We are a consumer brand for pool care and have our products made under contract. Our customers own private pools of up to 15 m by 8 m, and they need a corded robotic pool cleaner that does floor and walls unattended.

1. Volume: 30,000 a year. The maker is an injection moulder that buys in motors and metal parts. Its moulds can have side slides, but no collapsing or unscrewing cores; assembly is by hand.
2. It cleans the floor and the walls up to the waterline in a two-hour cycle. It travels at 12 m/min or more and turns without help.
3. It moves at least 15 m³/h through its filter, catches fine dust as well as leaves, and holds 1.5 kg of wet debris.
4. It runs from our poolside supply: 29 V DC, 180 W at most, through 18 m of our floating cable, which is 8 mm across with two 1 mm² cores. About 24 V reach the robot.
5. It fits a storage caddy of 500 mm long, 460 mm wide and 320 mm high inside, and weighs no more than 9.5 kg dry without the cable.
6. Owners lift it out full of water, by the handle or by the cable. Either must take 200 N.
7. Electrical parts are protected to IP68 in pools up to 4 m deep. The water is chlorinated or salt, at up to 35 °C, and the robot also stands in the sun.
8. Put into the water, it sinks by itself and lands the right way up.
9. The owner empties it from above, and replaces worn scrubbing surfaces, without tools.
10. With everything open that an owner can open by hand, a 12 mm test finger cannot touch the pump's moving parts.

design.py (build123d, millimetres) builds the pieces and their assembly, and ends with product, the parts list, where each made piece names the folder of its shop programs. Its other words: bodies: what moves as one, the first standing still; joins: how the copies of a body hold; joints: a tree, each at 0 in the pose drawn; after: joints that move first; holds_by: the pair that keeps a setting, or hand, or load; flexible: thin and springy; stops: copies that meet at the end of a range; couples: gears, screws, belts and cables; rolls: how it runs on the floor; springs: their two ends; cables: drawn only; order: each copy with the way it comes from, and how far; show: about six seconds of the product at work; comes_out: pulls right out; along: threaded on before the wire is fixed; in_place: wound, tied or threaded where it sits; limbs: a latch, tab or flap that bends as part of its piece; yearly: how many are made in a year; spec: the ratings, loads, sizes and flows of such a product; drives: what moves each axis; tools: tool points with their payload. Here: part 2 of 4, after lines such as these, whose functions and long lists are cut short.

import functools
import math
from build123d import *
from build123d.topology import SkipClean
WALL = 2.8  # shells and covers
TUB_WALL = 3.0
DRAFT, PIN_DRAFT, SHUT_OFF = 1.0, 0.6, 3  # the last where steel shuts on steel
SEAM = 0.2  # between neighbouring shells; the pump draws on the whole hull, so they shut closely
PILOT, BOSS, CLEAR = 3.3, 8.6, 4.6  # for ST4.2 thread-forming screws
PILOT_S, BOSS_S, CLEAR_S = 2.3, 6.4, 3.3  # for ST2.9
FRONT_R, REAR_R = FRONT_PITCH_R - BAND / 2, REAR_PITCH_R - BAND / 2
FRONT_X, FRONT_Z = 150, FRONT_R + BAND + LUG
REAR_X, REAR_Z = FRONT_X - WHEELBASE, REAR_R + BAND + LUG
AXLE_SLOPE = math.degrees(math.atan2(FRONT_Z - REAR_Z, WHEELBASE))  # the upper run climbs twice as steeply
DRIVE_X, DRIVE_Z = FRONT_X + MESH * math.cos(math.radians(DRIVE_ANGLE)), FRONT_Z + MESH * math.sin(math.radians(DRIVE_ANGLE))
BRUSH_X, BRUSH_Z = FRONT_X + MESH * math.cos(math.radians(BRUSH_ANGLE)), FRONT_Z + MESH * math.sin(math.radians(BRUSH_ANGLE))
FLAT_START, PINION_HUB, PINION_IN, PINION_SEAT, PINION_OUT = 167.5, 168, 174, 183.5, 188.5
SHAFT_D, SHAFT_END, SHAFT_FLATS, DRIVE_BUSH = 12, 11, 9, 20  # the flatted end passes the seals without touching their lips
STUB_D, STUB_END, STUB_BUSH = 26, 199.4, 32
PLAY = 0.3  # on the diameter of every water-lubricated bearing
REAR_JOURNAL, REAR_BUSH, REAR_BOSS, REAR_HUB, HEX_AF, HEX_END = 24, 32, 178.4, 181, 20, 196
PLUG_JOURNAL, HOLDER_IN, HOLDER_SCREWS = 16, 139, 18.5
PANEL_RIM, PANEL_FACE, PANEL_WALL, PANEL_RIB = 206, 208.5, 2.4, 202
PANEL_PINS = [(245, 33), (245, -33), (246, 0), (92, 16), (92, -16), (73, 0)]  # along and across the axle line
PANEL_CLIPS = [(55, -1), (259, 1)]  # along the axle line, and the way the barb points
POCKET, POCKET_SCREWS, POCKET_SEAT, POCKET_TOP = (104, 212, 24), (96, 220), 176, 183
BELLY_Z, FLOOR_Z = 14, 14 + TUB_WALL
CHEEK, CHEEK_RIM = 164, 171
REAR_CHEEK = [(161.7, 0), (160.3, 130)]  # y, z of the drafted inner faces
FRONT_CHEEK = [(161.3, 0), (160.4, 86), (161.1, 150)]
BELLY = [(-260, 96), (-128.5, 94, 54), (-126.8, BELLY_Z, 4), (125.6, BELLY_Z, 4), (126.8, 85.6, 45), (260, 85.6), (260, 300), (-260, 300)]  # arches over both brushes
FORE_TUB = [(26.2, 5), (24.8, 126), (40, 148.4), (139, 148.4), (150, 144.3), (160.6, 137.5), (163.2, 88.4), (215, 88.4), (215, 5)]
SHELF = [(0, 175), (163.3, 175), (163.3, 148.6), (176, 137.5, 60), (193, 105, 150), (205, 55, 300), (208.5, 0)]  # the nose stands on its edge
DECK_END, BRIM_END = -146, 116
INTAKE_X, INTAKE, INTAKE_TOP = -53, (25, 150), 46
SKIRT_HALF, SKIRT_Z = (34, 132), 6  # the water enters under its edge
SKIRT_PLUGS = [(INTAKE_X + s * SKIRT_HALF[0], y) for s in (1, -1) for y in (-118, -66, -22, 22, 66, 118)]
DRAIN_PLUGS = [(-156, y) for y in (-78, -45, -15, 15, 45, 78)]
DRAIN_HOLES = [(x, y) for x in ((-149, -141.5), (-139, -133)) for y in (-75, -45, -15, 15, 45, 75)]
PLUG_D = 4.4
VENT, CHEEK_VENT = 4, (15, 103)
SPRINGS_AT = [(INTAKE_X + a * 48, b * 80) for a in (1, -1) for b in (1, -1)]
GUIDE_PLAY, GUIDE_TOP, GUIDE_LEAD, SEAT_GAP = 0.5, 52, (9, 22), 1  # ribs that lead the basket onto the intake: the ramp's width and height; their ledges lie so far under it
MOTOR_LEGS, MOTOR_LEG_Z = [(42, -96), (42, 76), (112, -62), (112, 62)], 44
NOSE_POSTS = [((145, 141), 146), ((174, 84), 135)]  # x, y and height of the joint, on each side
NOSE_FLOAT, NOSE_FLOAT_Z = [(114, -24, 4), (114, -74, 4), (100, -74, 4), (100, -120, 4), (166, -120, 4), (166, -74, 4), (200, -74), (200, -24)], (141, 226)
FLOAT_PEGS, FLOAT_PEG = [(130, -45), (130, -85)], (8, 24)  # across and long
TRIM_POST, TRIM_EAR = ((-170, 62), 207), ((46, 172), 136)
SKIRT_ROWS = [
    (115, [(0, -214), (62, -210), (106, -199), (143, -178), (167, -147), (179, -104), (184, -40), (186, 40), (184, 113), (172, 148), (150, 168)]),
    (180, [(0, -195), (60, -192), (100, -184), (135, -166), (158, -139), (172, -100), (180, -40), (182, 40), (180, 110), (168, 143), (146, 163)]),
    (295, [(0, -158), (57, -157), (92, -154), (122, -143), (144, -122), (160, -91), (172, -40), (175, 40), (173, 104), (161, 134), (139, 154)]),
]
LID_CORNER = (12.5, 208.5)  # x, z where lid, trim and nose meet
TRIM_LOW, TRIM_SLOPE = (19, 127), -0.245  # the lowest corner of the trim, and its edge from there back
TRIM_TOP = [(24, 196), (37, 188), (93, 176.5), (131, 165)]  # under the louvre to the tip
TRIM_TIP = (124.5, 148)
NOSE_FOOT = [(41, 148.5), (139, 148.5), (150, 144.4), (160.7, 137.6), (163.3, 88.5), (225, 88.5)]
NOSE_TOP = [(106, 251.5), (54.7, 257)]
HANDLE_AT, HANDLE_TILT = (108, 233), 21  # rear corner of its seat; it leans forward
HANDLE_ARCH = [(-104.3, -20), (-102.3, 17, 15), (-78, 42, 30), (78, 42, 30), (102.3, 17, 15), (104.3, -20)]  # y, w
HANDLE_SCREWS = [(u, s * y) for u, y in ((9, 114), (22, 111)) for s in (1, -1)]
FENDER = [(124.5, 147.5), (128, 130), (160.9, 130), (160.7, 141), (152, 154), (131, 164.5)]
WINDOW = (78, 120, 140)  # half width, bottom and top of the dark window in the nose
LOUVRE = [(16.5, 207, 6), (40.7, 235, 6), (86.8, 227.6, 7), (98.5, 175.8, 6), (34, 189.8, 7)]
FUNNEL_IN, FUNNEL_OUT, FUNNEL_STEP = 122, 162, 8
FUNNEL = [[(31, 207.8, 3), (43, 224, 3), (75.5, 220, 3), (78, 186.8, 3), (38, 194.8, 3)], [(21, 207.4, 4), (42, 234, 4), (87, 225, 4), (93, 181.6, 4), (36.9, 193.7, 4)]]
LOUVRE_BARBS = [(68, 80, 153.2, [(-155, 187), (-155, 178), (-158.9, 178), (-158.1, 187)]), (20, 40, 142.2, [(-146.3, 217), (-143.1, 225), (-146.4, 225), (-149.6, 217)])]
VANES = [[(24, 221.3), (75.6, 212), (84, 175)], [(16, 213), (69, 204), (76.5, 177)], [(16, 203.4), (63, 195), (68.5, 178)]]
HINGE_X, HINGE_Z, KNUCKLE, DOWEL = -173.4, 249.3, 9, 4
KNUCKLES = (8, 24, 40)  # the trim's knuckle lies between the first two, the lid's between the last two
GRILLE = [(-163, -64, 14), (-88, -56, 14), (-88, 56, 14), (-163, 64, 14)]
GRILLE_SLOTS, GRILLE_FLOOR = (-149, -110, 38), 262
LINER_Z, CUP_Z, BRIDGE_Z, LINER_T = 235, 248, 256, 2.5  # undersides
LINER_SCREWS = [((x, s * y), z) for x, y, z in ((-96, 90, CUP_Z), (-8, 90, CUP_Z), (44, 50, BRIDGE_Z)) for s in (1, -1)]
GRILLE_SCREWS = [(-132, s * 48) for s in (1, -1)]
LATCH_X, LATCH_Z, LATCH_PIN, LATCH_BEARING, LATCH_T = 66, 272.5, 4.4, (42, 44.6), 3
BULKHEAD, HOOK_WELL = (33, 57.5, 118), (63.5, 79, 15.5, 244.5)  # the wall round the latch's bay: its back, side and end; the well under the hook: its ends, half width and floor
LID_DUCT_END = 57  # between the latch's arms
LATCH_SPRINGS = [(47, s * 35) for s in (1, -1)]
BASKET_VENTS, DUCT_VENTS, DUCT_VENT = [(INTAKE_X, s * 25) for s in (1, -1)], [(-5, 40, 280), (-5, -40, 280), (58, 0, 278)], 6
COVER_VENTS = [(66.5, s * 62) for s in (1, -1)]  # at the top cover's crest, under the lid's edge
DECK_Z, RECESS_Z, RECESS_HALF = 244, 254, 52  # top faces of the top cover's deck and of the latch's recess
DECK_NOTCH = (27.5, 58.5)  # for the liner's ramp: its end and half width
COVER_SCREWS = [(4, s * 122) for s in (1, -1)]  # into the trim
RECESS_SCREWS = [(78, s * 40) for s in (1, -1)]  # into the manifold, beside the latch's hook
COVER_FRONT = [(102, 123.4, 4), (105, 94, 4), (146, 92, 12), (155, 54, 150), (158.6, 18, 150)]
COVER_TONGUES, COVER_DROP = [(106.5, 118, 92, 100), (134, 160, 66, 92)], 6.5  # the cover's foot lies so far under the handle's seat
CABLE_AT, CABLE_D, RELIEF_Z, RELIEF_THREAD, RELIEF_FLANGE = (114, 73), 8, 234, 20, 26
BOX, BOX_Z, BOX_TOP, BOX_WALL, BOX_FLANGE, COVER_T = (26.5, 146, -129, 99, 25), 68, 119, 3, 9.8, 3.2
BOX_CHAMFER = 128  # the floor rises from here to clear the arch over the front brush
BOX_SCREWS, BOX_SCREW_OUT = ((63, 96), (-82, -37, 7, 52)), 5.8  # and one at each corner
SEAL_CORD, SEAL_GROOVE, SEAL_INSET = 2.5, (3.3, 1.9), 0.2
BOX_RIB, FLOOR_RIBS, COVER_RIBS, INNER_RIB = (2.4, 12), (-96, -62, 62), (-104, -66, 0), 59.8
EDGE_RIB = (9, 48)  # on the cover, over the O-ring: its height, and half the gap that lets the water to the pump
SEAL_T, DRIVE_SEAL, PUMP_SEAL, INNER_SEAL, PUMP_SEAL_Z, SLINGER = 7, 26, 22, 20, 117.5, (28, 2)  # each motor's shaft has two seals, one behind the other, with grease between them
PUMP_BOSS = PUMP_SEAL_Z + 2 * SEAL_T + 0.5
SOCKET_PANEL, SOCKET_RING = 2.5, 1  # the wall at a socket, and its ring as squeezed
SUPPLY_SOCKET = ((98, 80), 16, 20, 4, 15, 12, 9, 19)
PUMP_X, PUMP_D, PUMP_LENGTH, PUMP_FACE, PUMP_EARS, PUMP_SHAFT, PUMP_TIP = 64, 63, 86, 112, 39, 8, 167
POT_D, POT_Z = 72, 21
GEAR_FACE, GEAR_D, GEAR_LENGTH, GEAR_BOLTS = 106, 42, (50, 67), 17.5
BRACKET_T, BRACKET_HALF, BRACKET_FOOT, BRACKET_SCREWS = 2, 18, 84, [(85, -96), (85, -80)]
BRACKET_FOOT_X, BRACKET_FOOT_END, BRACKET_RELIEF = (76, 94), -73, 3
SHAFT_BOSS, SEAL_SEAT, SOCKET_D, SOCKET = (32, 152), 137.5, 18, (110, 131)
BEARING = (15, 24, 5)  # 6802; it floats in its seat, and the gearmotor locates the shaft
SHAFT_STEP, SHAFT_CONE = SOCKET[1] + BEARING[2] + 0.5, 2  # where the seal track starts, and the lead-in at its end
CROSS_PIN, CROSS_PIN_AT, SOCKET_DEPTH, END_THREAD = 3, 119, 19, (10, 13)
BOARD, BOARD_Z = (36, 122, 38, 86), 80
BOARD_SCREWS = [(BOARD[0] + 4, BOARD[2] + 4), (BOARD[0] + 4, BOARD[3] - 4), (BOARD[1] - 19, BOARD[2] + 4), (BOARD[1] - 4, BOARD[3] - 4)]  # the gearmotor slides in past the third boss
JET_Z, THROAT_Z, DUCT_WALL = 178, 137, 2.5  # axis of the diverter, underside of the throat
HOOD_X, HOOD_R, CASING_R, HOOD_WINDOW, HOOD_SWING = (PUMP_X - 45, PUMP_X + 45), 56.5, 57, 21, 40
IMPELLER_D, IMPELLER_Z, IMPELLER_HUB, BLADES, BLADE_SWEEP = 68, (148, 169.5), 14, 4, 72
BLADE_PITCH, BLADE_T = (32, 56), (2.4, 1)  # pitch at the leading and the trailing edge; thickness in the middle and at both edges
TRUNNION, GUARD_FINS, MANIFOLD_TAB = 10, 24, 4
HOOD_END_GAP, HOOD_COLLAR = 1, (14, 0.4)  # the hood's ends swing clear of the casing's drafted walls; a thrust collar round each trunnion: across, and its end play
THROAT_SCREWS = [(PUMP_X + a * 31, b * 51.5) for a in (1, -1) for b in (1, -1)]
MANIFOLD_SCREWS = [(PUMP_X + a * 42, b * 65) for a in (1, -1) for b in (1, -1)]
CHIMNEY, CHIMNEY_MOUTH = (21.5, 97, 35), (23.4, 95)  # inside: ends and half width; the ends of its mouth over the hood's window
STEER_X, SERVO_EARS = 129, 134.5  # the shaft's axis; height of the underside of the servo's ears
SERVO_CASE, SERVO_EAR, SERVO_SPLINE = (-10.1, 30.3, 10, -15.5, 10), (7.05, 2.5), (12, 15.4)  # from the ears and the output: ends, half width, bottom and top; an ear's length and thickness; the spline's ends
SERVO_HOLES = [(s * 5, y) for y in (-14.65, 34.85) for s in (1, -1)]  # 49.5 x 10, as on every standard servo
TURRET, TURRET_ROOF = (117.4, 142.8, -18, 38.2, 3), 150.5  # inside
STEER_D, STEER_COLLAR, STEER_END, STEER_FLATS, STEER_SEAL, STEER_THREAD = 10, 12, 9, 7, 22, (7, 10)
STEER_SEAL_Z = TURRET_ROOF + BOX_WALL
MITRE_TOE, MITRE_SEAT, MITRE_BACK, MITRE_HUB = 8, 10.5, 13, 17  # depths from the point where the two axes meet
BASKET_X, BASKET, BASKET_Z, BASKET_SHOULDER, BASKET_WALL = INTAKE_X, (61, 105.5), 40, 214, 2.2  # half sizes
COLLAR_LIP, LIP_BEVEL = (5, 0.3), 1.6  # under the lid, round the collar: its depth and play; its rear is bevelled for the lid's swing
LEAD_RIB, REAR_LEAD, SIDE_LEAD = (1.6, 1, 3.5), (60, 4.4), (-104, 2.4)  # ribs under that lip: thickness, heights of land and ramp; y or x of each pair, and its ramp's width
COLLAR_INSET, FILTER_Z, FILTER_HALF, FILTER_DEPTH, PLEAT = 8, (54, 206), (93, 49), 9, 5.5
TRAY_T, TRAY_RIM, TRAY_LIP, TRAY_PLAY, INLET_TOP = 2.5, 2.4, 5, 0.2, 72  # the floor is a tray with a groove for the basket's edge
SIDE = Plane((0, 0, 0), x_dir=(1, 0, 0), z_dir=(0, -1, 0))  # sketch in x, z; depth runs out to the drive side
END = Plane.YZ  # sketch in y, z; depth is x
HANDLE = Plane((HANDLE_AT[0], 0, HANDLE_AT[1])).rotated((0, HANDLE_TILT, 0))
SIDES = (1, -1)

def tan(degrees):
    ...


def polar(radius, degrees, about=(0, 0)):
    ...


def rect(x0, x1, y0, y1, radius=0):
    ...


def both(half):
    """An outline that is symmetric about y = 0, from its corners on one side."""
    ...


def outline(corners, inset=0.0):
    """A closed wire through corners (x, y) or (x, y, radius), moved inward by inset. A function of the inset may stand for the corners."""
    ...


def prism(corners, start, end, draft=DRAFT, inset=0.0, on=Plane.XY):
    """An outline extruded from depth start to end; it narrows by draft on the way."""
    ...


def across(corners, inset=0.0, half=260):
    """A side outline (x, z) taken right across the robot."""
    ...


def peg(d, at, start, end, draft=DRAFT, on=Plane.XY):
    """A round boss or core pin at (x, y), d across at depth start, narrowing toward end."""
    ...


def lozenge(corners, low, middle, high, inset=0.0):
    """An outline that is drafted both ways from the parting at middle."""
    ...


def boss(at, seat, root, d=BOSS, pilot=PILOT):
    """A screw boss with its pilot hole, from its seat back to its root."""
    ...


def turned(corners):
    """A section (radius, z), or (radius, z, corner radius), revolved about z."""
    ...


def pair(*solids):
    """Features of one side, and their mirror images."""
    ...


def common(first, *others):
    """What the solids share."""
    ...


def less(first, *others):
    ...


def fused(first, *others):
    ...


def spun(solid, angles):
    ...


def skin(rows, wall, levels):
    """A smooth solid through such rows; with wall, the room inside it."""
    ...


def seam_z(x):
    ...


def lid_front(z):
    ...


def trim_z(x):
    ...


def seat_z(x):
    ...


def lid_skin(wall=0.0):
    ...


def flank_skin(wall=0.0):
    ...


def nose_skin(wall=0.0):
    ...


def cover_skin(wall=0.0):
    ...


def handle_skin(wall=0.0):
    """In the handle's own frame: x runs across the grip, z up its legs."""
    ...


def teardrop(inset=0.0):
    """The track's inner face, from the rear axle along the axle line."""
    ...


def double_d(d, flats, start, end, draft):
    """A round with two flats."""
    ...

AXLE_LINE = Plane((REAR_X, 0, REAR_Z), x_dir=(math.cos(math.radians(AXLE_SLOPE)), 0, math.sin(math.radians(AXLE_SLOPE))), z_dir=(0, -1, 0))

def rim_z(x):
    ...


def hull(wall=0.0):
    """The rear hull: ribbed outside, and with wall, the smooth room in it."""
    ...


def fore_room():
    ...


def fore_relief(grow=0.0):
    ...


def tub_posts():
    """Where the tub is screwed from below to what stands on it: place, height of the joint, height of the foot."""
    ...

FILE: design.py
def intake(grow, start, end, draft=-DRAFT):
    return prism(rect(INTAKE_X - INTAKE[0] / 2, INTAKE_X + INTAKE[0] / 2, -INTAKE[1] / 2, INTAKE[1] / 2, 2), start, end, draft, -grow)


def tub_side():
    """What stands out from the right side wall: cheeks, rims, wheel stub, bearing boss and sockets."""
    front, keep = (FRONT_X, FRONT_Z), lambda x0, x1: prism(rect(x0, x1, BELLY_Z, 200), 100, 220, 0, on=SIDE)
    plate = prism(teardrop, CHEEK, 159, 0, 1, AXLE_LINE)
    parts = [common(plate, keep(x0, x1), prism([(-y, z) for y, z in (*face, (170, face[-1][1]), (170, 0))], -250, 250, 0, on=END)) for x0, x1, face in ((-250, 26.5, REAR_CHEEK), (121, 250, FRONT_CHEEK))]
    rim = less(prism(teardrop, CHEEK, CHEEK_RIM, 1, 1, AXLE_LINE), prism(teardrop, CHEEK, CHEEK_RIM, -1, 3.6, AXLE_LINE))
    parts += [common(rim, prism(rect(x0, x1, BELLY_Z + 4, 200), CHEEK, CHEEK_RIM, 1, on=SIDE)) for x0, x1 in ((-250, -135), (100, 250))]
    stub = less(peg(STUB_D, front, CHEEK, STUB_END, on=SIDE), peg(STUB_D - 5.2, front, STUB_END, CHEEK, on=SIDE))
    parts += [stub, peg(BOSS, front, CHEEK, STUB_END, on=SIDE), peg(REAR_BUSH + 5.6, (REAR_X, REAR_Z), CHEEK, REAR_BOSS, on=SIDE)]
    parts += [prism(rect(FRONT_X - a, FRONT_X + a, FRONT_Z - b, FRONT_Z + b), CHEEK, STUB_END - 1, 0.5, on=SIDE) for a, b in ((11.5, 1.2), (1.2, 11.5))]
    parts += [peg(13.6, at, CHEEK, PANEL_RIB, on=AXLE_LINE) for at in PANEL_PINS] + [peg(BOSS, (a, 0), CHEEK, POCKET_SEAT, on=AXLE_LINE) for a in POCKET_SCREWS]
    (x, y), top = TRIM_EAR
    parts += [prism([(-CHEEK, top - 1), (-y - 3, top - 1), (-CHEEK, top - 12)], x + s * 5, x + s * 7, 0, on=END) for s in SIDES]
    return parts


def tub_side_holes():
    front, rear, (ear_x, ear_y) = (FRONT_X, FRONT_Z), (REAR_X, REAR_Z), TRIM_EAR[0]
    holes = [peg(PILOT, front, STUB_END, 160, PIN_DRAFT, SIDE), peg(REAR_BUSH, rear, REAR_BOSS, 158, on=SIDE)]
    holes.append(prism(rect(REAR_X - REAR_JOURNAL / 2 - 0.4, REAR_X + REAR_JOURNAL / 2 + 0.4, 0, REAR_Z), 158, REAR_BOSS, -0.6, on=SIDE))  # the rear brush drops out here
    holes += [prism(rect(FRONT_X + s * 13.5 - 2, FRONT_X + s * 13.5 + 2, FRONT_Z - 1.7, FRONT_Z + 1.7), STUB_END, STUB_END - 7, on=SIDE) for s in SIDES]  # grooves for the bush's lugs
    holes += [peg(8.5, at, PANEL_RIB, CHEEK, on=AXLE_LINE) for at in PANEL_PINS] + [peg(PILOT, (a, 0), POCKET_SEAT, CHEEK, PIN_DRAFT, AXLE_LINE) for a in POCKET_SCREWS]
    holes += [prism(rect(*sorted((a - way * 2.6, a + way * 1.1)), -7, 7), 158, CHEEK, 0, on=AXLE_LINE) for a, way in PANEL_CLIPS]
    holes += [peg(CLEAR, (BRUSH_X + s * HOLDER_SCREWS, BRUSH_Z), 158, CHEEK, 0, SIDE) for s in SIDES]
    holes.append(peg(VENT, CHEEK_VENT, 158, CHEEK, 0, SIDE))  # for the air under the deck
    holes.append(peg(CLEAR, (ear_x, -ear_y), TRIM_EAR[1] - TUB_WALL, TRIM_EAR[1], 0))
    holes.append(prism(rect(ear_x - 5, ear_x + 5, -ear_y - 15, -CHEEK), TRIM_EAR[1] - 9, TRIM_EAR[1] - TUB_WALL, 0))  # room for the screw's head
    return holes


def tub_deck(low, high):
    """The ledge between the ribbed hull and a cheek, under the track's upper run: from low to high below its top."""
    z = lambda x, down: REAR_Z + (REAR_R - 1 - down) / math.cos(math.radians(2 * AXLE_SLOPE)) + (x - REAR_X) * tan(2 * AXLE_SLOPE)
    return prism([(DECK_END, z(DECK_END, low)), (26, z(26, low)), (26, z(26, high)), (DECK_END, z(DECK_END, high))], 105, CHEEK - 1, 0, on=SIDE)


def brim():
    """It shuts the gap between the tub and the lower edges of trim and fenders, so that the pump draws through the intake."""
    lift = rim_z(0) - trim_z(0)
    low = [(-240, trim_z(-240), 0), (*TRIM_LOW, 30), (BRIM_END, TRIM_LOW[1] + (TRIM_TIP[1] - TRIM_LOW[1]) * (BRIM_END - TRIM_LOW[0]) / (TRIM_TIP[0] - TRIM_LOW[0]), 0)]
    fore, (ear, _), seat = [*FORE_TUB[3:5], (155, 141)], *TRIM_EAR
    section = [*((x, z + 0.1, r) for x, z, r in low), *((x, z - lift) for x, z in fore), *fore[::-1], *((x, min(z + lift, FORE_TUB[2][1]) if x > 0 else z + lift, 0) for x, z, r in low[::-1])]
    return common(fused(across(section), across(rect(ear - 7, ear + 7, seat - TUB_WALL, seat))), skin(SKIRT_ROWS, WALL + SEAM, "z"))


def post_bores(grow=0.0):
    return [peg(10 + grow, at, top - TUB_WALL + grow / 2, foot - 12, -DRAFT) for at, top, foot in tub_posts()]


def basket_guides():
    """Two ribs on each side of the basket, each with a ramp and a ledge."""
    (wide, high), ledge, foot = GUIDE_LEAD, BASKET_Z - TRAY_T - SEAT_GAP, FLOOR_Z - 1
    section = [(-6.2, foot), (-6, ledge), (0, ledge), (0.2, GUIDE_TOP), (wide, GUIDE_TOP + high), (wide + 2, GUIDE_TOP + high), (wide + 3, foot)]
    rib = common(prism(section, -3, 3, 0, on=END), prism(rect(-1.3, 1.3, -20, 20), foot, GUIDE_TOP + high, 0.5))
    a, b = (half + TRAY_RIM + GUIDE_PLAY for half in BASKET)
    places = [*(Pos(BASKET_X + s * 45, b) for s in SIDES), Pos(BASKET_X + a, 66) * Rot(0, 0, -90), Pos(BASKET_X - a, 92) * Rot(0, 0, 90)]
    return common(Compound(pair(*(rib.moved(place) for place in places))), across(BELLY, 1))


def make_chassis():
    posts = tub_posts()
    pillars = [peg(15, at, top, foot, -DRAFT) for at, top, foot in posts]
    ribs = common(Compound([prism(rect(-175, -118, y - 1.1, y + 1.1), FLOOR_Z - 1, 102, 0.5) for y in (-60, 0, 60)]), less(across(BELLY, 1), across(BELLY, 6)))
    room = less(common(fused(hull(TUB_WALL), fore_room()), across(BELLY, TUB_WALL)), *pillars[:2], ribs)
    holes = [peg(CLEAR, at, top - TUB_WALL, top, 0) for at, top, foot in posts] + [peg(8, at, FLOOR_Z + 6, FLOOR_Z) for at in SPRINGS_AT]
    holes += [peg(PLUG_D, at, 0, FLOOR_Z + 1, 0) for at in SKIRT_PLUGS] + [peg(PLUG_D, at, 80, 100, 0) for at in DRAIN_PLUGS]
    holes += [prism(rect(*x, y - 12.5, y + 12.5), 92, 50, -0.6) for x, y in DRAIN_HOLES] + [intake(0, INTAKE_TOP, 0)]
    holes += [peg(DRIVE_BUSH, (DRIVE_X, DRIVE_Z), 158, CHEEK, 0, SIDE), prism(rect(BRUSH_X - 8.6, BRUSH_X + 8.6, -9, BRUSH_Z + 8.6, 8.5), 158, CHEEK_RIM, -1, on=SIDE)]  # drive shaft and brush shaft, right side only
    with BuildPart() as tub, SkipClean():
        add([hull(), less(common(across(FORE_TUB, half=CHEEK), prism(both(SHELF), 0, 200, 0)), fore_relief()), *pair(tub_deck(TUB_WALL, 0))])
        add(across(BELLY), mode=Mode.INTERSECT)
        add(pair(*tub_side()))
        add(brim())
        add(room, mode=Mode.SUBTRACT)
        add([*(peg(15, at, top, 173, -DRAFT) for at, top, foot in posts[:2]), common(Compound(pillars[2:]), across(BELLY, 1))])
        add([intake(3.6, INTAKE_TOP - 2, FLOOR_Z - 1), intake(3.6, INTAKE_TOP - 2, INTAKE_TOP, 30), *(peg(12.2, at, FLOOR_Z - 1, FLOOR_Z + 6, 0) for at in SPRINGS_AT), basket_guides()])
        add([*post_bores(), *holes, *pair(*tub_side_holes())], mode=Mode.SUBTRACT)
    return tub.part


def plug(at, root, seat):
    """A soft stud that is pulled through a hole and catches above seat."""
    return turned([(0, root), (PLUG_D / 2 - 0.05, root), (PLUG_D / 2 - 0.05, seat), (PLUG_D / 2 + 0.6, seat), (PLUG_D / 2 + 0.6, seat + 1), (1.3, seat + 3.2), (0, seat + 3.2)]).moved(Pos(*at))


def make_suction_skirt():
    a, b = SKIRT_HALF
    frame = rect(INTAKE_X - a, INTAKE_X + a, -b, b, 3)
    with BuildPart() as skirt:
        add(prism(frame, BELLY_Z, BELLY_Z - 2, 0, -5))
        add(prism(frame, BELLY_Z - 2, SKIRT_Z, 1, -0.9))
        add([prism(frame, BELLY_Z, BELLY_Z - 2, 0, 5), prism(frame, BELLY_Z - 2, SKIRT_Z, -1, 0.9)], mode=Mode.SUBTRACT)
        add([prism(rect(INTAKE_X - 2 * a, INTAKE_X + 2 * a, y - 0.8, y + 0.8), BELLY_Z - 4, 0, -1) for y in range(-105, 106, 30)], mode=Mode.SUBTRACT)  # slits
        add([plug(at, BELLY_Z - 1, FLOOR_Z + 0.05) for at in SKIRT_PLUGS])
    return skirt.part


def make_drain_flap():
    with BuildPart() as flap:
        add(less(across(BELLY, -1.9, 92), across(BELLY, -0.1)))
        add(across(rect(-163, -120, 54, 100)), mode=Mode.INTERSECT)
        add([plug(at, 87.6, 93.2) for at in DRAIN_PLUGS])
        add(across(BELLY, -1.9), mode=Mode.INTERSECT)
    return flap.part


def make_coil(outer, wire, length):
    with BuildPart() as coil:
        with BuildSketch():
            Circle(outer / 2)
            Circle(outer / 2 - wire, mode=Mode.SUBTRACT)
        extrude(amount=length)
    return coil.part


# ---------------------------------------------------------------- shells, cut from the skins
LID_SIDE = [(-215, seam_z(-215)), LID_CORNER, (lid_front(330), 330), (-215, 330)]
TRIM_SIDE = [(-240, seam_z(-240)), LID_CORNER, *TRIM_TOP, TRIM_TIP, (*TRIM_LOW, 30), (-240, trim_z(-240))]
NOSE_SIDE = [LID_CORNER, *TRIM_TOP[:2], *NOSE_FOOT, (225, seat_z(225)), HANDLE_AT, *NOSE_TOP]
HINGE = (HINGE_X, HINGE_Z)


def knuckle(inner, outer):
    return common(peg(KNUCKLE, HINGE, inner, outer, 0, SIDE), lozenge(rect(HINGE_X - 9, HINGE_X + 9, -outer, -inner), HINGE_Z - 9, HINGE_Z, HINGE_Z + 9))


def pin_way(grow=0.0):
    """The groove in the seam along which a hinge pin is pushed in."""
    return peg(DOWEL + 0.6 + grow, HINGE, KNUCKLES[2], 100, -DRAFT, SIDE)


def knuckle_room(inner, outer, grow=0.0):
    return peg(KNUCKLE + 0.8 + grow, HINGE, inner, outer, 0, SIDE)


def make_lid():
    bosses = [boss(at, z + LINER_T, 290) for at, z in LINER_SCREWS] + [peg(3.6, at, LATCH_Z + LATCH_T / 2, 290, -DRAFT) for at in LATCH_SPRINGS]
    bearing = less(prism(rect(LATCH_X - 5, LATCH_X + 5, -LATCH_BEARING[1], -LATCH_BEARING[0]), LATCH_Z, 285, -1), peg(LATCH_PIN + PLAY, (LATCH_X, LATCH_Z), 0, 60, 0, SIDE))
    with BuildPart() as lid, SkipClean():
        add(common(lid_skin(), across(LID_SIDE, SEAM / 2)))
        add(less(lid_skin(WALL), *bosses), mode=Mode.SUBTRACT)
        add([common(Compound(pair(bearing)), lid_skin(WALL / 2)), *pair(knuckle(KNUCKLES[1] + 0.3, KNUCKLES[2]))])
        relief = knuckle_room(KNUCKLES[0] - 0.4, KNUCKLES[1] + 0.3)
        add([prism(GRILLE, GRILLE_FLOOR + 2, 290, 0.6, 3.3), *pair(relief, peg(DOWEL + 0.25, HINGE, KNUCKLES[1], KNUCKLES[2], 0, SIDE), pin_way())], mode=Mode.SUBTRACT)
    return lid.part


def dish(inset):
    """The grille's sunken dish, from its slotted floor up through the lid."""
    x0, x1, half = GRILLE_SLOTS
    rim = Plane((GRILLE[0][0], 0, 274)).rotated((0, -9, 0)).location * Pos(-GRILLE[0][0], 0, 0)
    return Solid.make_loft([outline(rect(x0 - 2, x1 + 2, -half - 2, half + 2, 5), inset).moved(Pos(0, 0, GRILLE_FLOOR + inset)), outline(GRILLE, 6 + inset).moved(rim * Pos(0, 0, 3))], ruled=True)


def make_grille():
    x0, x1, half = GRILLE_SLOTS
    step, width = (x1 - x0 + 2.4) / 5, (2 * half + 2.4) / 3
    with BuildPart() as grille, SkipClean():
        add([less(prism(GRILLE, 260, 292, 0), lid_skin()), dish(-2.6), *(less(boss(at, LINER_Z + LINER_T, 277), dish(-2.6)) for at in GRILLE_SCREWS)])
        add(lid_skin(-1.4), mode=Mode.INTERSECT)
        add(dish(0), mode=Mode.SUBTRACT)
        add([prism(rect(x0 + i * step, x0 + (i + 1) * step - 2.4, k * width - half, (k + 1) * width - half - 2.4, 1.5), GRILLE_FLOOR, GRILLE_FLOOR - 3, 0) for i in range(5) for k in range(3)], mode=Mode.SUBTRACT)
    return grille.part


LINER_SIDE = [(-170, LINER_Z), (3.5, LINER_Z), (24.5, 239.5), (31, BRIDGE_Z), (80, BRIDGE_Z), (80, 320), (-170, 320)]  # it stays low as far as the chimney, so that the water meets no step


def lead_rib(width):
    """It hangs from the inner edge of the liner's lip, and its ramp opens toward +x."""
    (thick, land, ramp), root = LEAD_RIB, COLLAR_LIP[0]
    side = [(0.5, root), (0, 0), (land * tan(DRAFT), -land), (width, -land - ramp), (width + 2, -land - ramp), (width + 2, root)]
    return common(across(side), prism(rect(-1, width + 1.4, -thick / 2, thick / 2), root, -land - ramp, 0.6))


def make_lid_liner():
    """Shuts the basket's top, leads the top jet back to the grille, and walls the latch's bay off from the pump's suction"""
    x1, half, (back, side, end), (depth, play), sill, bay = LID_DUCT_END, HOOD_WINDOW, BULKHEAD, COLLAR_LIP, lid_front(BRIDGE_Z), RECESS_HALF - SEAM
    bulkhead = [(back - 2.2, 33.5), (back, 33.5), (back, side - 2.2), (sill, side - 2.2), (sill, end), (sill - 2.2, end), (sill - 2.2, side), (back - 2.2, side)]
    rear, flank = BASKET_X - BASKET[0] + COLLAR_INSET - play, BASKET[1] - COLLAR_INSET + play
    lip = less(prism(basket_plan(), LINER_Z, LINER_Z - depth, 1, COLLAR_INSET - 2.8), prism(basket_plan(), LINER_Z, LINER_Z - depth, -1, COLLAR_INSET - play),
               across([(rear + 0.1, LINER_Z), (rear - LIP_BEVEL, LINER_Z - depth), (rear + 9, LINER_Z - depth), (rear + 9, LINER_Z)], half=flank))
    leads = pair(Pos(rear - LIP_BEVEL, REAR_LEAD[0], LINER_Z - depth) * Rot(0, 0, 180) * lead_rib(REAR_LEAD[1]), Pos(SIDE_LEAD[0], flank + depth * tan(DRAFT), LINER_Z - depth) * Rot(0, 0, 90) * lead_rib(SIDE_LEAD[1]))
    duct = both([(x1 + 2.5, half + 4), (40, half + 4), (33, 35), (10, 35), (-70, 68), (-162.5, 68)])
    plate = both([(x1 + 2.5, 39), (LATCH_X + 5, 41.6), (LATCH_X + 5, 48), (sill + 2.6, 48), (sill + 2.6, bay), (sill - 0.1, bay), (sill - 0.1, side - 0.1), (3.3, side - 0.1), (3.3, 106), (-114, 106), (-140, 70), (-162.5, 68)])
    above = across([(-190, LINER_Z), *LINER_SIDE[1:-1], (-190, 320)], LINER_T)
    saddle = less(prism(rect(LATCH_X - 4.8, LATCH_X + 4.8, -LATCH_BEARING[1], -LATCH_BEARING[0]), LATCH_Z, BRIDGE_Z + 1, -0.6), peg(LATCH_PIN + PLAY, (LATCH_X, LATCH_Z), 0, 60, 0, SIDE))
    inlet = common(prism(duct, LINER_Z, 270, -0.6, 3), prism(rect(CHIMNEY[0] + 0.5, sill - 0.5, -side, side), LINER_Z, 270, -0.6))
    with BuildPart() as liner, SkipClean():
        add(less(prism(plate, LINER_Z, BRIDGE_Z + LINER_T, 0.6), above, *pair(prism(rect(0, 6, side - 0.3, 110), LINER_Z + LINER_T, BRIDGE_Z, -0.6))))
        add(common(fused(less(prism(duct, LINER_Z, 290, 0.6), prism(duct, LINER_Z, 290, -0.6, 2.5)), *pair(prism(bulkhead, BRIDGE_Z, 290, 0.6))), lid_skin(WALL + SEAM)))
        add(across(LINER_SIDE), mode=Mode.INTERSECT)
        add([lip, prism(rect(sill, sill + 2, 0.3 - bay, bay - 0.3), BRIDGE_Z + 1, RECESS_Z + SEAM)])  # the second stands on the recess's floor
        add(leads)  # the springs raise the basket while the lid is open; as it shuts, these draw the collar into the lip
        add([peg(14.4, at, LINER_Z + 1, z + LINER_T) for at, z in LINER_SCREWS[:4]])  # cups for the screws
        add([peg(9.6, at, LINER_Z, z) for at, z in LINER_SCREWS[:4]], mode=Mode.SUBTRACT)
        add([*pair(saddle, prism(rect(34, LATCH_X - 4, -LATCH_BEARING[1] + 0.1, -LATCH_BEARING[0] - 0.1), LATCH_Z - 5, BRIDGE_Z + 1, -0.6)), *(peg(4.4, at, BRIDGE_Z + 1, BRIDGE_Z + 6.7) for at in LATCH_SPRINGS)])
        add([inlet, *(peg(CLEAR, at, z, z + LINER_T, 0) for at, z in LINER_SCREWS + [(at, LINER_Z) for at in GRILLE_SCREWS])], mode=Mode.SUBTRACT)
        add([peg(VENT, at, LINER_Z, LINER_Z + LINER_T, 0) for at in BASKET_VENTS], mode=Mode.SUBTRACT)
        add([prism(rect(x - DUCT_VENT / 2, x + DUCT_VENT / 2, y - DUCT_VENT / 2, y + DUCT_VENT / 2), z, z + 9, -5) for x, y, z in DUCT_VENTS], mode=Mode.SUBTRACT)
    return liner.part


def hook_width():
    """The latch's hook narrows from its root to its barb."""
    return prism(rect(LATCH_X - 20, LATCH_X + 20, -14, 14), LATCH_Z + LATCH_T / 2, RECESS_Z - WALL - 7, SHUT_OFF)


def make_latch():
    low, high, catch = LATCH_Z - LATCH_T / 2, LATCH_Z + LATCH_T / 2, RECESS_Z - WALL - 0.2
    side = [(42, low), (78, low), (101, low - 5.5), (101.3, low - 8), (103.8, low - 8), (104, high - 6.2), (78, high + 1), (72.5, high + 1), (70, high), (42, high)]
    plan = both([(LATCH_X + 2.3, 26), (42, 29), (42, 41), (72.5, 41), (73, 49), (105, 42, 8)])
    hook = [(LATCH_X + 2.2, LATCH_Z), (LATCH_X + 2, catch), (LATCH_X - 1.5, catch), (LATCH_X - 1.5, catch - 1), (LATCH_X + 2.6, catch - 5.5), (LATCH_X + 4.8, catch - 5.5), (LATCH_X + 5.2, LATCH_Z)]
    with BuildPart() as latch:
        add(common(across(side), prism(plan, high + 1, low - 9, 0.6)))
        add(common(across(hook), hook_width()))
        add(pair(peg(LATCH_PIN, (LATCH_X, LATCH_Z), 36, LATCH_BEARING[1] + 2, 0, SIDE)))
        add([peg(4.4, at, low, low - 4) for at in LATCH_SPRINGS])
    return latch.part

def make_trim():
    (px, py), post = TRIM_POST
    bosses = pair(boss((px, -py), post, 255), boss((TRIM_EAR[0][0], -TRIM_EAR[0][1]), TRIM_EAR[1], 190), prism(rect(px - 20, px - 3, -py - 1, -py + 1), post + 1, 255, -0.5))
    room = common(flank_skin(WALL), across([*TRIM_SIDE[:6], (240, TRIM_TOP[-1][1] - 33), (240, 0), (-240, 0)], WALL + SEAM / 2))  # its top edge turns in to meet lid and nose
    opening = prism(both([(LID_CORNER[0] + 10, 113), (-122, 113, 12), (-164, 74, 10)]), 200, 256, 0.6, -0.3)
    with BuildPart() as trim, SkipClean():
        add(common(flank_skin(), across(TRIM_SIDE, SEAM / 2)))
        add([less(peg(BOSS, at, DECK_Z - WALL, seam_z(at[0]) - 2, -DRAFT), peg(PILOT, at, DECK_Z, seam_z(at[0]) + 1, PIN_DRAFT)) for at in COVER_SCREWS])
        add(less(room, *bosses), mode=Mode.SUBTRACT)
        add([opening, common(nose_skin(-SEAM), across(rect(LID_CORNER[0] - 1, 240, 90, 240)))], mode=Mode.SUBTRACT)
        add(pair(knuckle(*KNUCKLES[:2])))
        add(pair(knuckle_room(KNUCKLES[1] + 0.05, KNUCKLES[2] + 0.4), peg(DOWEL - 0.05, HINGE, KNUCKLES[0], KNUCKLES[2], 0, SIDE), pin_way()), mode=Mode.SUBTRACT)
    return trim.part


def louvre_hole(inset=0.0):
    return prism(LOUVRE, FUNNEL_OUT + 8, FUNNEL_IN + 6, 0.6, 2.2 + inset, SIDE)


def window_hole(inset=0.0):
    half, low, high = WINDOW
    return prism(rect(-half, half, low, high, 8), 212, 180, 0.6, inset, END)


def fender(wall=0.0):
    """The wing on which the trim's shoulder runs out."""
    return common(flank_skin(wall), across([(x, z - 20 * (z < 135)) for x, z in FENDER], wall))


def make_nose():
    top = [(0, 60), (230, 60), (230, seat_z(230)), HANDLE_AT, *NOSE_TOP, (0, 263)]
    posts = [((x, s * y), z) for (x, y), z in NOSE_POSTS for s in SIDES]
    webs = [prism(rect(x + 3, x + 25, y - 1, y + 1), z + 1, 190, -0.5) for (x, y), z in posts[2:]]
    room = less(fused(common(nose_skin(WALL), across(top, WALL + SEAM / 2)), fender(WALL)), *(boss(at, z, 190) for at, z in posts), *webs)
    seats = [HANDLE.from_local_coords((u, y, -SEAM / 2 - WALL / 2)) for u, y in HANDLE_SCREWS]
    with BuildPart() as nose, SkipClean():
        add([nose_skin(), fender()])
        add(across(NOSE_SIDE, SEAM / 2), mode=Mode.INTERSECT)
        add(room, mode=Mode.SUBTRACT)
        add([common(boss(at, z, z + 3), across(rect(0, 200, z, z + 3))) for at, z in posts[:2]])
        add([prism(both([(0, COVER_FRONT[0][1]), *COVER_FRONT]), 262, 208, -0.6, -0.2), window_hole(), *pair(louvre_hole())], mode=Mode.SUBTRACT)
        add([prism(rect(p.X - 2.9, p.X + 2.9, p.Y - CLEAR / 2, p.Y + CLEAR / 2, 2.2), p.Z + 4, p.Z - 4, -1) for p in seats], mode=Mode.SUBTRACT)
    return nose.part


def make_nose_float():
    """It is pushed onto two pegs of the motor cover, and nose and top cover shut it in."""
    (low, high), (d, length) = NOSE_FLOAT_Z, FLOAT_PEG
    with BuildPart() as block, SkipClean():
        add(prism(NOSE_FLOAT, low, high))
        add(common(nose_skin(WALL + 1), across([(60, low), (220, low), (220, seat_z(220) - 7.5), (60, seat_z(60) - 7.5)])), mode=Mode.INTERSECT)
        add([peg(d, at, low, low + length + 1, PIN_DRAFT) for at in FLOAT_PEGS], mode=Mode.SUBTRACT)
    return block.part


def make_nose_window():
    with BuildPart() as window, SkipClean():
        add(common(window_hole(0.1), nose_skin(-0.3)))
        add(nose_skin(WALL - 0.2), mode=Mode.SUBTRACT)
    return window.part


HANDLE_SIDE = [(0, SEAM / 2), (70, SEAM / 2), (70, 70), (-35, 70)]


def make_handle():
    ribs = [prism(rect(-30, 70, y - 1.1, y + 1.1), 60, 20, 0.5) for y in range(-75, 76, 25)] + pair(prism(rect(-30, 70, 101, 106), 60, -2, 0.5))
    with BuildPart() as handle, SkipClean():
        add(common(handle_skin(), across(HANDLE_SIDE)))
        add(less(handle_skin(WALL), *ribs, *(boss(at, SEAM / 2, 40) for at in HANDLE_SCREWS)), mode=Mode.SUBTRACT)
        add(prism(HANDLE_ARCH, -60, 80, 0, on=END), mode=Mode.SUBTRACT)
        add([boss(at, -SEAM / 2, SEAM / 2, BOSS - 0.6) for at in HANDLE_SCREWS])
    return handle.part


def cover_body(wall=0.0):
    """The top cover as a solid: its skin, the deck under the lid, and the recesses for the latch and the cable."""
    side = [(-60, 100), (220, 100), (220, 300), (lid_front(300) + SEAM, 300), (lid_front(DECK_Z) + SEAM, DECK_Z), (-60, DECK_Z)]
    (x, y), r = CABLE_AT, RELIEF_FLANGE / 2 + 0.3
    recesses = [prism(rect(30, 140, -RECESS_HALF, RECESS_HALF), RECESS_Z - wall, 300, -1, -wall), prism(rect(x - r, x + 40, y - r, y + r, r - 0.3), RELIEF_Z - wall, 300, -1, -wall)]
    return less(common(cover_skin(wall), across(side, wall)), *recesses)


COVER_PLAN = both([(*DECK_NOTCH, 2), (17, DECK_NOTCH[1], 3), (17, 111, 3), (-2, 114, 4), (-2, 129, 4), (14, 129), (24, COVER_FRONT[0][1]), *COVER_FRONT])
COVER_FOOT = [(-60, DECK_Z - WALL), (94, DECK_Z - WALL), (101, seat_z(101) - COVER_DROP), (220, seat_z(220) - COVER_DROP)]


def make_top_cover():
    half, sill = CHIMNEY[2], lid_front(BRIDGE_Z)
    collar = less(prism(rect(DECK_NOTCH[0], sill - 0.3, half - 0.5, half + DUCT_WALL), DECK_Z - 1, BRIDGE_Z, 0.6), across(LINER_SIDE, -0.3), cover_body(WALL))  # it carries the chimney's sides up to the lid
    under_rim = across([(100, 200), (170, 200), *((x, seat_z(x) - WALL - 0.5) for x in (170, 100))])
    tongues = [common(prism(rect(*plan, 2), 204, 235, 0.6), under_rim, nose_skin(WALL + 0.4)) for plan in COVER_TONGUES]
    with BuildPart() as cover, SkipClean():
        add(common(fused(common(cover_body(), prism(COVER_PLAN, 204, 290, 0.6, -0.5)), *tongues), across([*COVER_FOOT, (220, 300), (-60, 300)])))
        add(common(cover_body(WALL), prism(COVER_PLAN, 204, 290, 0.6, 2.1)), mode=Mode.SUBTRACT)
        add(pair(collar))
        holes = [prism(rect(0, sill - 0.5, -half, half, 2), 235, 260, -0.6), prism(rect(LATCH_X + 1.5, LATCH_X + 11.5, -15, 15), RECESS_Z, RECESS_Z - WALL, 0)]  # chimney, latch hook
        holes += [peg(CLEAR, at, z, z - WALL, 0) for places, z in ((COVER_SCREWS, DECK_Z), (RECESS_SCREWS, RECESS_Z)) for at in places]
        holes += [peg(VENT, at, 260, 280) for at in COVER_VENTS]
        add([*holes, peg(RELIEF_THREAD + 0.3, CABLE_AT, RELIEF_Z, RELIEF_Z - WALL, 0)], mode=Mode.SUBTRACT)
    return cover.part


def funnel(inset=0.0):
    return Solid.make_loft([outline(corners, inset).moved(SIDE.offset(y).location) for corners, y in zip(FUNNEL, (FUNNEL_IN, FUNNEL_OUT))], ruled=True)


def vane(points, half=1.15):
    a, b, c = (Vector(p) for p in points)
    na, nc = (Vector(-d.Y, d.X).normalized() * half for d in (b - a, c - b))
    mitre = (na + nc) / (1 + na.dot(nc) / half**2)
    corners = [(a + na, 0), (b + mitre, 4.5), (c + nc, 0), (c - nc, 0), (b - mitre, 2.5), (a - na, 0)]
    return prism([(p.X, p.Y, r) for p, r in corners], FUNNEL_IN, FUNNEL_OUT, 0.6, on=SIDE)


def louvre_barb(x0, x1, crest, groove):
    """It catches 0.5 behind the nose's wall."""
    wedge = fused(prism(LOUVRE, crest, crest - 3, 17, 1.9, SIDE), prism(LOUVRE, crest, crest + 4.5, 0.6, 1.9, SIDE))
    return common(wedge, across(rect(x0, x1, groove[0][1], groove[1][1])))


def make_right_louvre():
    with BuildPart() as louvre, SkipClean():
        add([less(prism(LOUVRE, FUNNEL_IN + 10, FUNNEL_OUT + 4, 0, on=SIDE), nose_skin(-0.03)), less(louvre_hole(0.05), nose_skin(WALL + 0.3)), funnel(-1.9)])
        add([louvre_barb(*barb) for barb in LOUVRE_BARBS])
        add([less(prism(groove, x0, x1, 0, on=END), louvre_hole(0.05)) for x0, x1, _, groove in LOUVRE_BARBS], mode=Mode.SUBTRACT)
        add(nose_skin(-2), mode=Mode.INTERSECT)
        add(less(fused(funnel(0.9), less(funnel(), nose_skin(FUNNEL_STEP))), common(Compound([vane(v) for v in VANES]), nose_skin(0.4))), mode=Mode.SUBTRACT)
    return louvre.part


def make_left_louvre():
    with BuildPart() as louvre, SkipClean():
        add(make_right_louvre())
        mirror(about=Plane.XZ, mode=Mode.REPLACE)
    return louvre.part


# ---------------------------------------------------------------- motor unit
GEAR_HOLES = [polar(GEAR_BOLTS, a) for a in range(45, 360, 90)]  # four M4 on a 35 circle


def box_screws():
    x0, x1, y0, y1, r = BOX
    corners = [polar(r + BOX_SCREW_OUT, 45 + 90 * k, at) for k, at in enumerate(((x1 - r, y1 - r), (x0 + r, y1 - r), (x0 + r, y0 + r), (x1 - r, y0 + r)))]
    return corners + [(x, y) for x in BOX_SCREWS[0] for y in (y0 - BOX_SCREW_OUT, y1 + BOX_SCREW_OUT)] + [(x, y) for y in BOX_SCREWS[1] for x in (x0 - BOX_SCREW_OUT, x1 + BOX_SCREW_OUT)]


def box_body(wall=0.0):
    side = [(0, BOX_Z), (BOX_CHAMFER, BOX_Z), (BOX_CHAMFER + 40, BOX_Z + 40), (BOX_CHAMFER + 40, 140), (0, 140)]
    return fused(common(prism(rect(*BOX), BOX_TOP, BOX_Z - 1, 0.6, wall), across(side, wall)), peg(POT_D - 2 * wall, (PUMP_X, 0), BOX_Z + wall, POT_Z + wall))


def box_rib(y, root, tip, start=BOX[0], end=BOX[1]):
    return prism(rect(start, end, y - BOX_RIB[0] / 2, y + BOX_RIB[0] / 2), root, tip)


def make_motor_box(bearing_seat=BEARING[1]):
    floor, axis, (width, depth), (boss_d, end) = BOX_Z + BOX_WALL, (DRIVE_X, DRIVE_Z), SEAL_GROOVE, SHAFT_BOSS
    groove = less(prism(rect(*BOX), BOX_TOP, BOX_TOP - depth, 0, SEAL_INSET - width / 2), prism(rect(*BOX), BOX_TOP, BOX_TOP - depth, 0, SEAL_INSET + width / 2))
    with BuildPart() as box:
        add([box_body(), prism(rect(*BOX), BOX_TOP, BOX_TOP - 3.5, 1, -BOX_FLANGE), prism(rect(*BOX), BOX_TOP - 3.5, BOX_TOP - 4, 87.2, 0.1 - BOX_FLANGE), peg(boss_d, axis, 120, end, 0.5, SIDE)])
        add([box_rib(y, BOX_Z + 1, BOX_Z - BOX_RIB[1], BOX[0] + 2, BOX_CHAMFER - 5) for y in FLOOR_RIBS])
        add([*(peg(BOSS, at, MOTOR_LEG_Z, BOX_Z, -DRAFT) for at in MOTOR_LEGS), *(peg(BOSS_S, at, BOX_TOP - 3, BOX_TOP - 12) for at in box_screws())])
        add([box_body(BOX_WALL), groove, *(peg(PILOT, at, MOTOR_LEG_Z, BOX_Z, PIN_DRAFT) for at in MOTOR_LEGS), *(peg(PILOT_S, at, BOX_TOP, BOX_TOP - 12, PIN_DRAFT) for at in box_screws())], mode=Mode.SUBTRACT)
        add([*(boss(at, BRACKET_FOOT, floor) for at in BRACKET_SCREWS), *(boss(at, BOARD_Z, floor, BOSS_S, PILOT_S) for at in BOARD_SCREWS)])
        add(box_rib(-GEAR_FACE - BRACKET_T, floor - 1, DRIVE_Z - BRACKET_HALF - 0.1, 100, BOX_CHAMFER - 2))  # the bracket's plate stands on it
        seats = [(0, 118), (bearing_seat / 2, 118), (bearing_seat / 2, SEAL_SEAT), (DRIVE_SEAL / 2, SEAL_SEAT), (DRIVE_SEAL / 2, end - 0.6), (DRIVE_SEAL / 2 + 0.4, end), (0, end)]  # 6802 bearing, two 12 x 26 x 7 seals
        add(turned(seats).moved(SIDE.location * Pos(*axis)), mode=Mode.SUBTRACT)
    return box.part


def float_peg():
    """A cross of ribs: the nose float is pushed onto it, down to its shoulders."""
    foot, (d, length), low = BOX_TOP + COVER_T, FLOAT_PEG, NOSE_FLOAT_Z[0]
    half = [(d / 2 + 3.5, foot), (d / 2 + 3, low), (d / 2 + 0.4, low), (d / 2 + 0.1, low + length - 3), (d / 2 - 1.2, low + length)]
    rib = common(across([*half, *((-x, z) for x, z in half[::-1])]), prism(rect(-d - 2, d + 2, -1.2, 1.2), foot, low + length, 0.5))
    return fused(*spun(rib, (45, 135)))


def make_motor_cover():
    top, step, ears = BOX_TOP + COVER_T, PUMP_SEAL_Z + SEAL_T, [(PUMP_X, s * PUMP_EARS) for s in SIDES]
    (socket, thread, *_, flats), mouth = SUPPLY_SOCKET, STEER_SEAL_Z + SEAL_T
    with BuildPart() as cover:
        add(prism(rect(*BOX), BOX_TOP, top, 1, -BOX_FLANGE))
        add([peg(30, (PUMP_X, 0), BOX_TOP, PUMP_FACE), peg(PUMP_SEAL + 6, (PUMP_X, 0), top, PUMP_BOSS)])
        add(less(prism(rect(*BOX), top, top + EDGE_RIB[0], 1, -1.2), prism(rect(*BOX), top, top + EDGE_RIB[0], -1, 1.2), prism(rect(0, PUMP_X, -EDGE_RIB[1], EDGE_RIB[1]), top, THROAT_Z, -DRAFT)))
        add([*(peg(BOSS, at, BOX_TOP, PUMP_FACE) for at in ears), *(peg(BOSS, at, top, top + 5) for at in ears), *(boss(at, THROAT_Z, top, BOSS_S, PILOT_S) for at in THROAT_SCREWS)])
        add(less(Compound([box_rib(y, top, top + BOX_RIB[1], BOX[0] - 1, BOX[1] + 1) for y in COVER_RIBS]), peg(PUMP_SEAL + 4, (PUMP_X, 0), top, THROAT_Z, -DRAFT), peg(SLINGER[0] + 3, (PUMP_X, 0), PUMP_BOSS, THROAT_Z, -DRAFT)))
        add([box_rib(INNER_RIB, BOX_TOP, BOX_TOP - BOX_RIB[1], BOX[0] + 4.5, BOX[1] - 4.5), box_rib(-GEAR_FACE - BRACKET_T, BOX_TOP, DRIVE_Z + BRACKET_HALF + 0.2, 100, 130)])  # the second holds the bracket down
        add([fin.moved(Pos(PUMP_X, 0)) for fin in spun(prism(rect(37.3, 41.3, -1, 1), top, THROAT_Z - 0.2), range(0, 360, 360 // GUARD_FINS))])  # they keep fingers from the impeller
        seats = [(0, PUMP_FACE), (12.6, PUMP_FACE), (12.55, PUMP_SEAL_Z - 2.2), (6, PUMP_SEAL_Z - 2.2), (6, PUMP_SEAL_Z), (INNER_SEAL / 2, PUMP_SEAL_Z), (INNER_SEAL / 2, step - 0.6), (INNER_SEAL / 2 + 0.3, step),
                 (PUMP_SEAL / 2, step), (PUMP_SEAL / 2, PUMP_BOSS - 0.6), (PUMP_SEAL / 2 + 0.4, PUMP_BOSS), (0, PUMP_BOSS)]  # the motor's spigot, 8 x 20 x 7 and 8 x 22 x 7 seals
        add([turned(seats).moved(Pos(PUMP_X, 0)), *(peg(PILOT, at, PUMP_FACE, top + 2.4, PIN_DRAFT) for at in ears)], mode=Mode.SUBTRACT)
        add([peg(thread + 0.3, socket, BOX_TOP, top), peg(flats + 5, socket, BOX_TOP, top - SOCKET_PANEL)], mode=Mode.SUBTRACT)
        add([prism(rect(*TURRET), BOX_TOP, STEER_SEAL_Z, inset=-BOX_WALL), peg(STEER_SEAL + 5.4, (STEER_X, 0), STEER_SEAL_Z, mouth)])
        add(prism(rect(*TURRET), BOX_TOP, TURRET_ROOF), mode=Mode.SUBTRACT)
        add([peg(BOSS_S + 0.6, (STEER_X + x, y), SERVO_EARS + SERVO_EAR[1], TURRET_ROOF, -DRAFT) for x, y in SERVO_HOLES])
        add([peg(PILOT_S, (STEER_X + x, y), SERVO_EARS + SERVO_EAR[1], TURRET_ROOF - 1, PIN_DRAFT) for x, y in SERVO_HOLES], mode=Mode.SUBTRACT)
        bore, seat = (STEER_D + 0.2) / 2, STEER_SEAL / 2
        seats = [(0, TURRET_ROOF), (bore + 0.3, TURRET_ROOF), (bore, TURRET_ROOF + 0.4), (bore, STEER_SEAL_Z), (seat, STEER_SEAL_Z), (seat, mouth - 0.6), (seat + 0.4, mouth), (0, mouth)]  # the steering shaft's bearing, 10 x 22 x 7 seal
        add(turned(seats).moved(Pos(STEER_X, 0)), mode=Mode.SUBTRACT)
        add([float_peg().moved(Pos(*at)) for at in FLOAT_PEGS])
        add([peg(CLEAR_S, at, BOX_TOP, top, 0) for at in box_screws()], mode=Mode.SUBTRACT)
    return cover.part


def bracket_outline(foot):
    """The gearmotor's plate in x, z; the strip that becomes its foot ends at that height."""
    (x0, x1), low, high, front = BRACKET_FOOT_X, DRIVE_Z - BRACKET_HALF, DRIVE_Z + BRACKET_HALF, DRIVE_X + 19
    return [(x0, foot), (x1, foot), (x1, BRACKET_FOOT + 6), (x1 + BRACKET_RELIEF, BRACKET_FOOT + 6), (x1 + BRACKET_RELIEF, low, 2), (front - 5, low), (front, low + 5), (front, high, 4), (x0 + 14, high, 4), (x0, high - 16, 4)]


def make_motor_bracket():
    t, (x0, x1) = BRACKET_T, BRACKET_FOOT_X
    bend = [(-GEAR_FACE - t, BRACKET_FOOT + 2 * t + 1), (-GEAR_FACE - t, BRACKET_FOOT, 2 * t), (BRACKET_FOOT_END, BRACKET_FOOT), (BRACKET_FOOT_END, BRACKET_FOOT + t), (-GEAR_FACE, BRACKET_FOOT + t, t), (-GEAR_FACE, BRACKET_FOOT + 2 * t + 1)]
    with BuildPart() as bracket:
        add([prism(bracket_outline(BRACKET_FOOT + 2 * t), GEAR_FACE, GEAR_FACE + t, 0, on=SIDE), prism(bend, x0, x1, 0, on=END)])
        add([peg(d, (DRIVE_X + u, DRIVE_Z + v), GEAR_FACE, GEAR_FACE + t, 0, SIDE) for d, (u, v) in [(25.2, (0, 0)), *((4.5, at) for at in GEAR_HOLES)]], mode=Mode.SUBTRACT)
        add([peg(CLEAR, at, BRACKET_FOOT, BRACKET_FOOT + t, 0) for at in BRACKET_SCREWS], mode=Mode.SUBTRACT)
    return bracket.part


def cross_hole(at):
    return peg(CROSS_PIN, (0, at), -SOCKET_D, SOCKET_D, 0, SIDE)


def make_output_shaft():
    """It steps down from the bearing's seat to the ground seal track, and again to the pinion's end, so that nothing is drawn over the track."""
    r, tail, seat, (start, end), tip = SHAFT_D / 2, SHAFT_END / 2, BEARING[0] / 2, SOCKET, PINION_SEAT
    with BuildPart() as shaft:
        with BuildSketch(Plane.XZ):
            Polygon((0, start), (SOCKET_D / 2 - 0.5, start), (SOCKET_D / 2, start + 0.5), (SOCKET_D / 2, end - 0.5), (SOCKET_D / 2 - 0.5, end), (seat, end), (seat, SHAFT_STEP - 0.5), (seat - 0.5, SHAFT_STEP), (r, SHAFT_STEP),
                    (r, FLAT_START - SHAFT_CONE), (tail, FLAT_START), (tail, tip - 0.8), (tail - 0.8, tip), (0, tip), align=None)
        revolve(axis=Axis.Z)
        add([peg(8, (0, 0), start, start + SOCKET_DEPTH, 0), peg(4, (0, 0), tip, tip - END_THREAD[0], 0), peg(3.3, (0, 0), tip, tip - END_THREAD[1], 0)], mode=Mode.SUBTRACT)  # the gearmotor's shaft; M4
        add([prism(rect(-r, r, *sorted((s * SHAFT_FLATS / 2, s * SHAFT_D))), FLAT_START, tip, 0) for s in SIDES], mode=Mode.SUBTRACT)
        add(cross_hole(CROSS_PIN_AT), mode=Mode.SUBTRACT)
    return shaft.part


def make_board():
    x0, x1, y0, y1 = BOARD
    with BuildPart() as board:
        with BuildSketch():
            Rectangle(x1 - x0, y1 - y0)
            with Locations(*[(x - (x0 + x1) / 2, y - (y0 + y1) / 2) for x, y in BOARD_SCREWS]):
                Circle(1.6, mode=Mode.SUBTRACT)
        extrude(amount=1.6)
    return board.part


# ---------------------------------------------------------------- pump and jets
def blade_z(angle):
    """Height of a blade's middle surface; its pitch grows evenly from the leading edge to the trailing one."""
    leading, trailing = BLADE_PITCH
    return sum(IMPELLER_Z) / 2 - (leading + trailing - (trailing - leading) * angle / BLADE_SWEEP) / 2 * angle / 360


def blade():
    """A cambered screw surface that thins toward both edges; turning anticlockwise, it lifts the water."""
    sections, (middle, edge) = [], BLADE_T
    for share in (-1, -0.5, 0, 0.5, 1):
        angle, half = share * BLADE_SWEEP / 2, (middle - (middle - edge) * share**2) / 2
        sections.append(outline(rect(5, IMPELLER_D / 2, blade_z(angle) - half, blade_z(angle) + half)).moved(Rot(0, 0, angle) * SIDE.location))
    return Solid.make_loft(sections)


def make_impeller():
    low, high = IMPELLER_Z
    with BuildPart() as impeller, SkipClean():
        add([*(peg(IMPELLER_HUB, (0, 0), (low + high) / 2 - 1, end, PIN_DRAFT) for end in IMPELLER_Z), *spun(blade(), range(0, 360, 360 // BLADES))])
        add(common(peg(PUMP_SHAFT + 0.05, (0, 0), PUMP_TIP, low, -PIN_DRAFT), prism(rect(-5, 5, -5, 3.03), PUMP_TIP, low, -PIN_DRAFT)), mode=Mode.SUBTRACT)
        add(peg(CLEAR, (0, 0), PUMP_TIP, high, 0), mode=Mode.SUBTRACT)
    return impeller.part


def casing_plan():
    return rect(HOOD_X[0] - DUCT_WALL, HOOD_X[1] + DUCT_WALL, -CASING_R - DUCT_WALL, CASING_R + DUCT_WALL)


def trunnion_bore():
    return peg(TRUNNION + PLAY, (0, JET_Z), HOOD_X[0] - 5, HOOD_X[1] + 5, 0, END)


def make_throat():
    floor, centre = THROAT_Z + DUCT_WALL, (PUMP_X, 0)
    with BuildPart() as throat:
        add([prism(casing_plan(), JET_Z, THROAT_Z, 0.6), *(peg(BOSS_S + 0.3, at, JET_Z, JET_Z - 12) for at in MANIFOLD_SCREWS)])
        add([prism(rect(x - 1.1, x + 1.1, *sorted((y, y * 0.88))), JET_Z, JET_Z - 11) for x, y in MANIFOLD_SCREWS])
        add(prism(casing_plan(), JET_Z, floor, 0.6, DUCT_WALL), mode=Mode.SUBTRACT)
        add(peg(IMPELLER_D + 7.4, centre, floor, IMPELLER_Z[1] + 2))
        fillet(throat.edges().filter_by(lambda e: abs((e @ 0.5).Z - floor) < 0.01), DUCT_WALL / 2)
        add(turned([(0, THROAT_Z), (IMPELLER_D / 2 + 3, THROAT_Z), (IMPELLER_D / 2 + 1.2, THROAT_Z + 1.8), (IMPELLER_D / 2 + 0.85, JET_Z - 5), (0, JET_Z - 5)]).moved(Pos(*centre)), mode=Mode.SUBTRACT)
        add([trunnion_bore(), *(peg(PILOT_S, at, JET_Z, JET_Z - 12, PIN_DRAFT) for at in MANIFOLD_SCREWS), *(peg(CLEAR_S, at, THROAT_Z, floor, 0) for at in THROAT_SCREWS)], mode=Mode.SUBTRACT)
    return throat.part


def vault(radius, x0, x1):
    """Half a drum on the diverter's axis, with drafted ends."""
    return common(peg(2 * radius, (0, JET_Z), x0, x1, 0, END), prism(rect(x0, x1, -70, 70), JET_Z, JET_Z + 70, 0.6))


def spline(grow=0.0):
    """The 25 teeth of a standard servo's output."""
    return [polar((2.95 if k % 2 else 2.65) + grow, 7.2 * k) for k in range(50)]


def make_diverter():
    x0, x1, wall, axis = HOOD_X[0] + HOOD_END_GAP, HOOD_X[1] - HOOD_END_GAP, 2.3, (0, JET_Z)
    shoulder, tip, (collar, play) = STEER_X - MITRE_HUB - 0.2, STEER_X - MITRE_SEAT, HOOD_COLLAR
    with BuildPart() as diverter:
        add(vault(HOOD_R, x0, x1))
        room = vault(HOOD_R - wall, x0 + wall, x1 - wall).solid()
        add([room.fillet(wall / 2, [e for e in room.edges() if (e @ 0.5).Z > JET_Z + 1 and abs((e @ 0.5).X - PUMP_X) > 1]), prism(rect(x0 + 4, x1 - 4, -HOOD_WINDOW, HOOD_WINDOW, 3), JET_Z + 45, JET_Z + 60, 0.6)], mode=Mode.SUBTRACT)
        add([peg(TRUNNION, axis, x0 + wall, x0 - 4, 0, END), peg(TRUNNION, axis, x1 - wall, shoulder, 0, END)])
        add([peg(collar, axis, x0 + wall, HOOD_X[0] + play, 0, END), peg(collar, axis, x1 - wall, HOOD_X[1] - play, 0, END)])
        add(double_d(STEER_END, STEER_FLATS, tip, shoulder, -PIN_DRAFT).moved(END.location * Pos(*axis)))  # for its mitre gear
        add([peg(5, axis, x0 - 4, x0 + wall - 1.2, on=END), peg(PILOT_S, axis, tip, x1 - wall + 1.2, PIN_DRAFT, END)], mode=Mode.SUBTRACT)
    return diverter.part
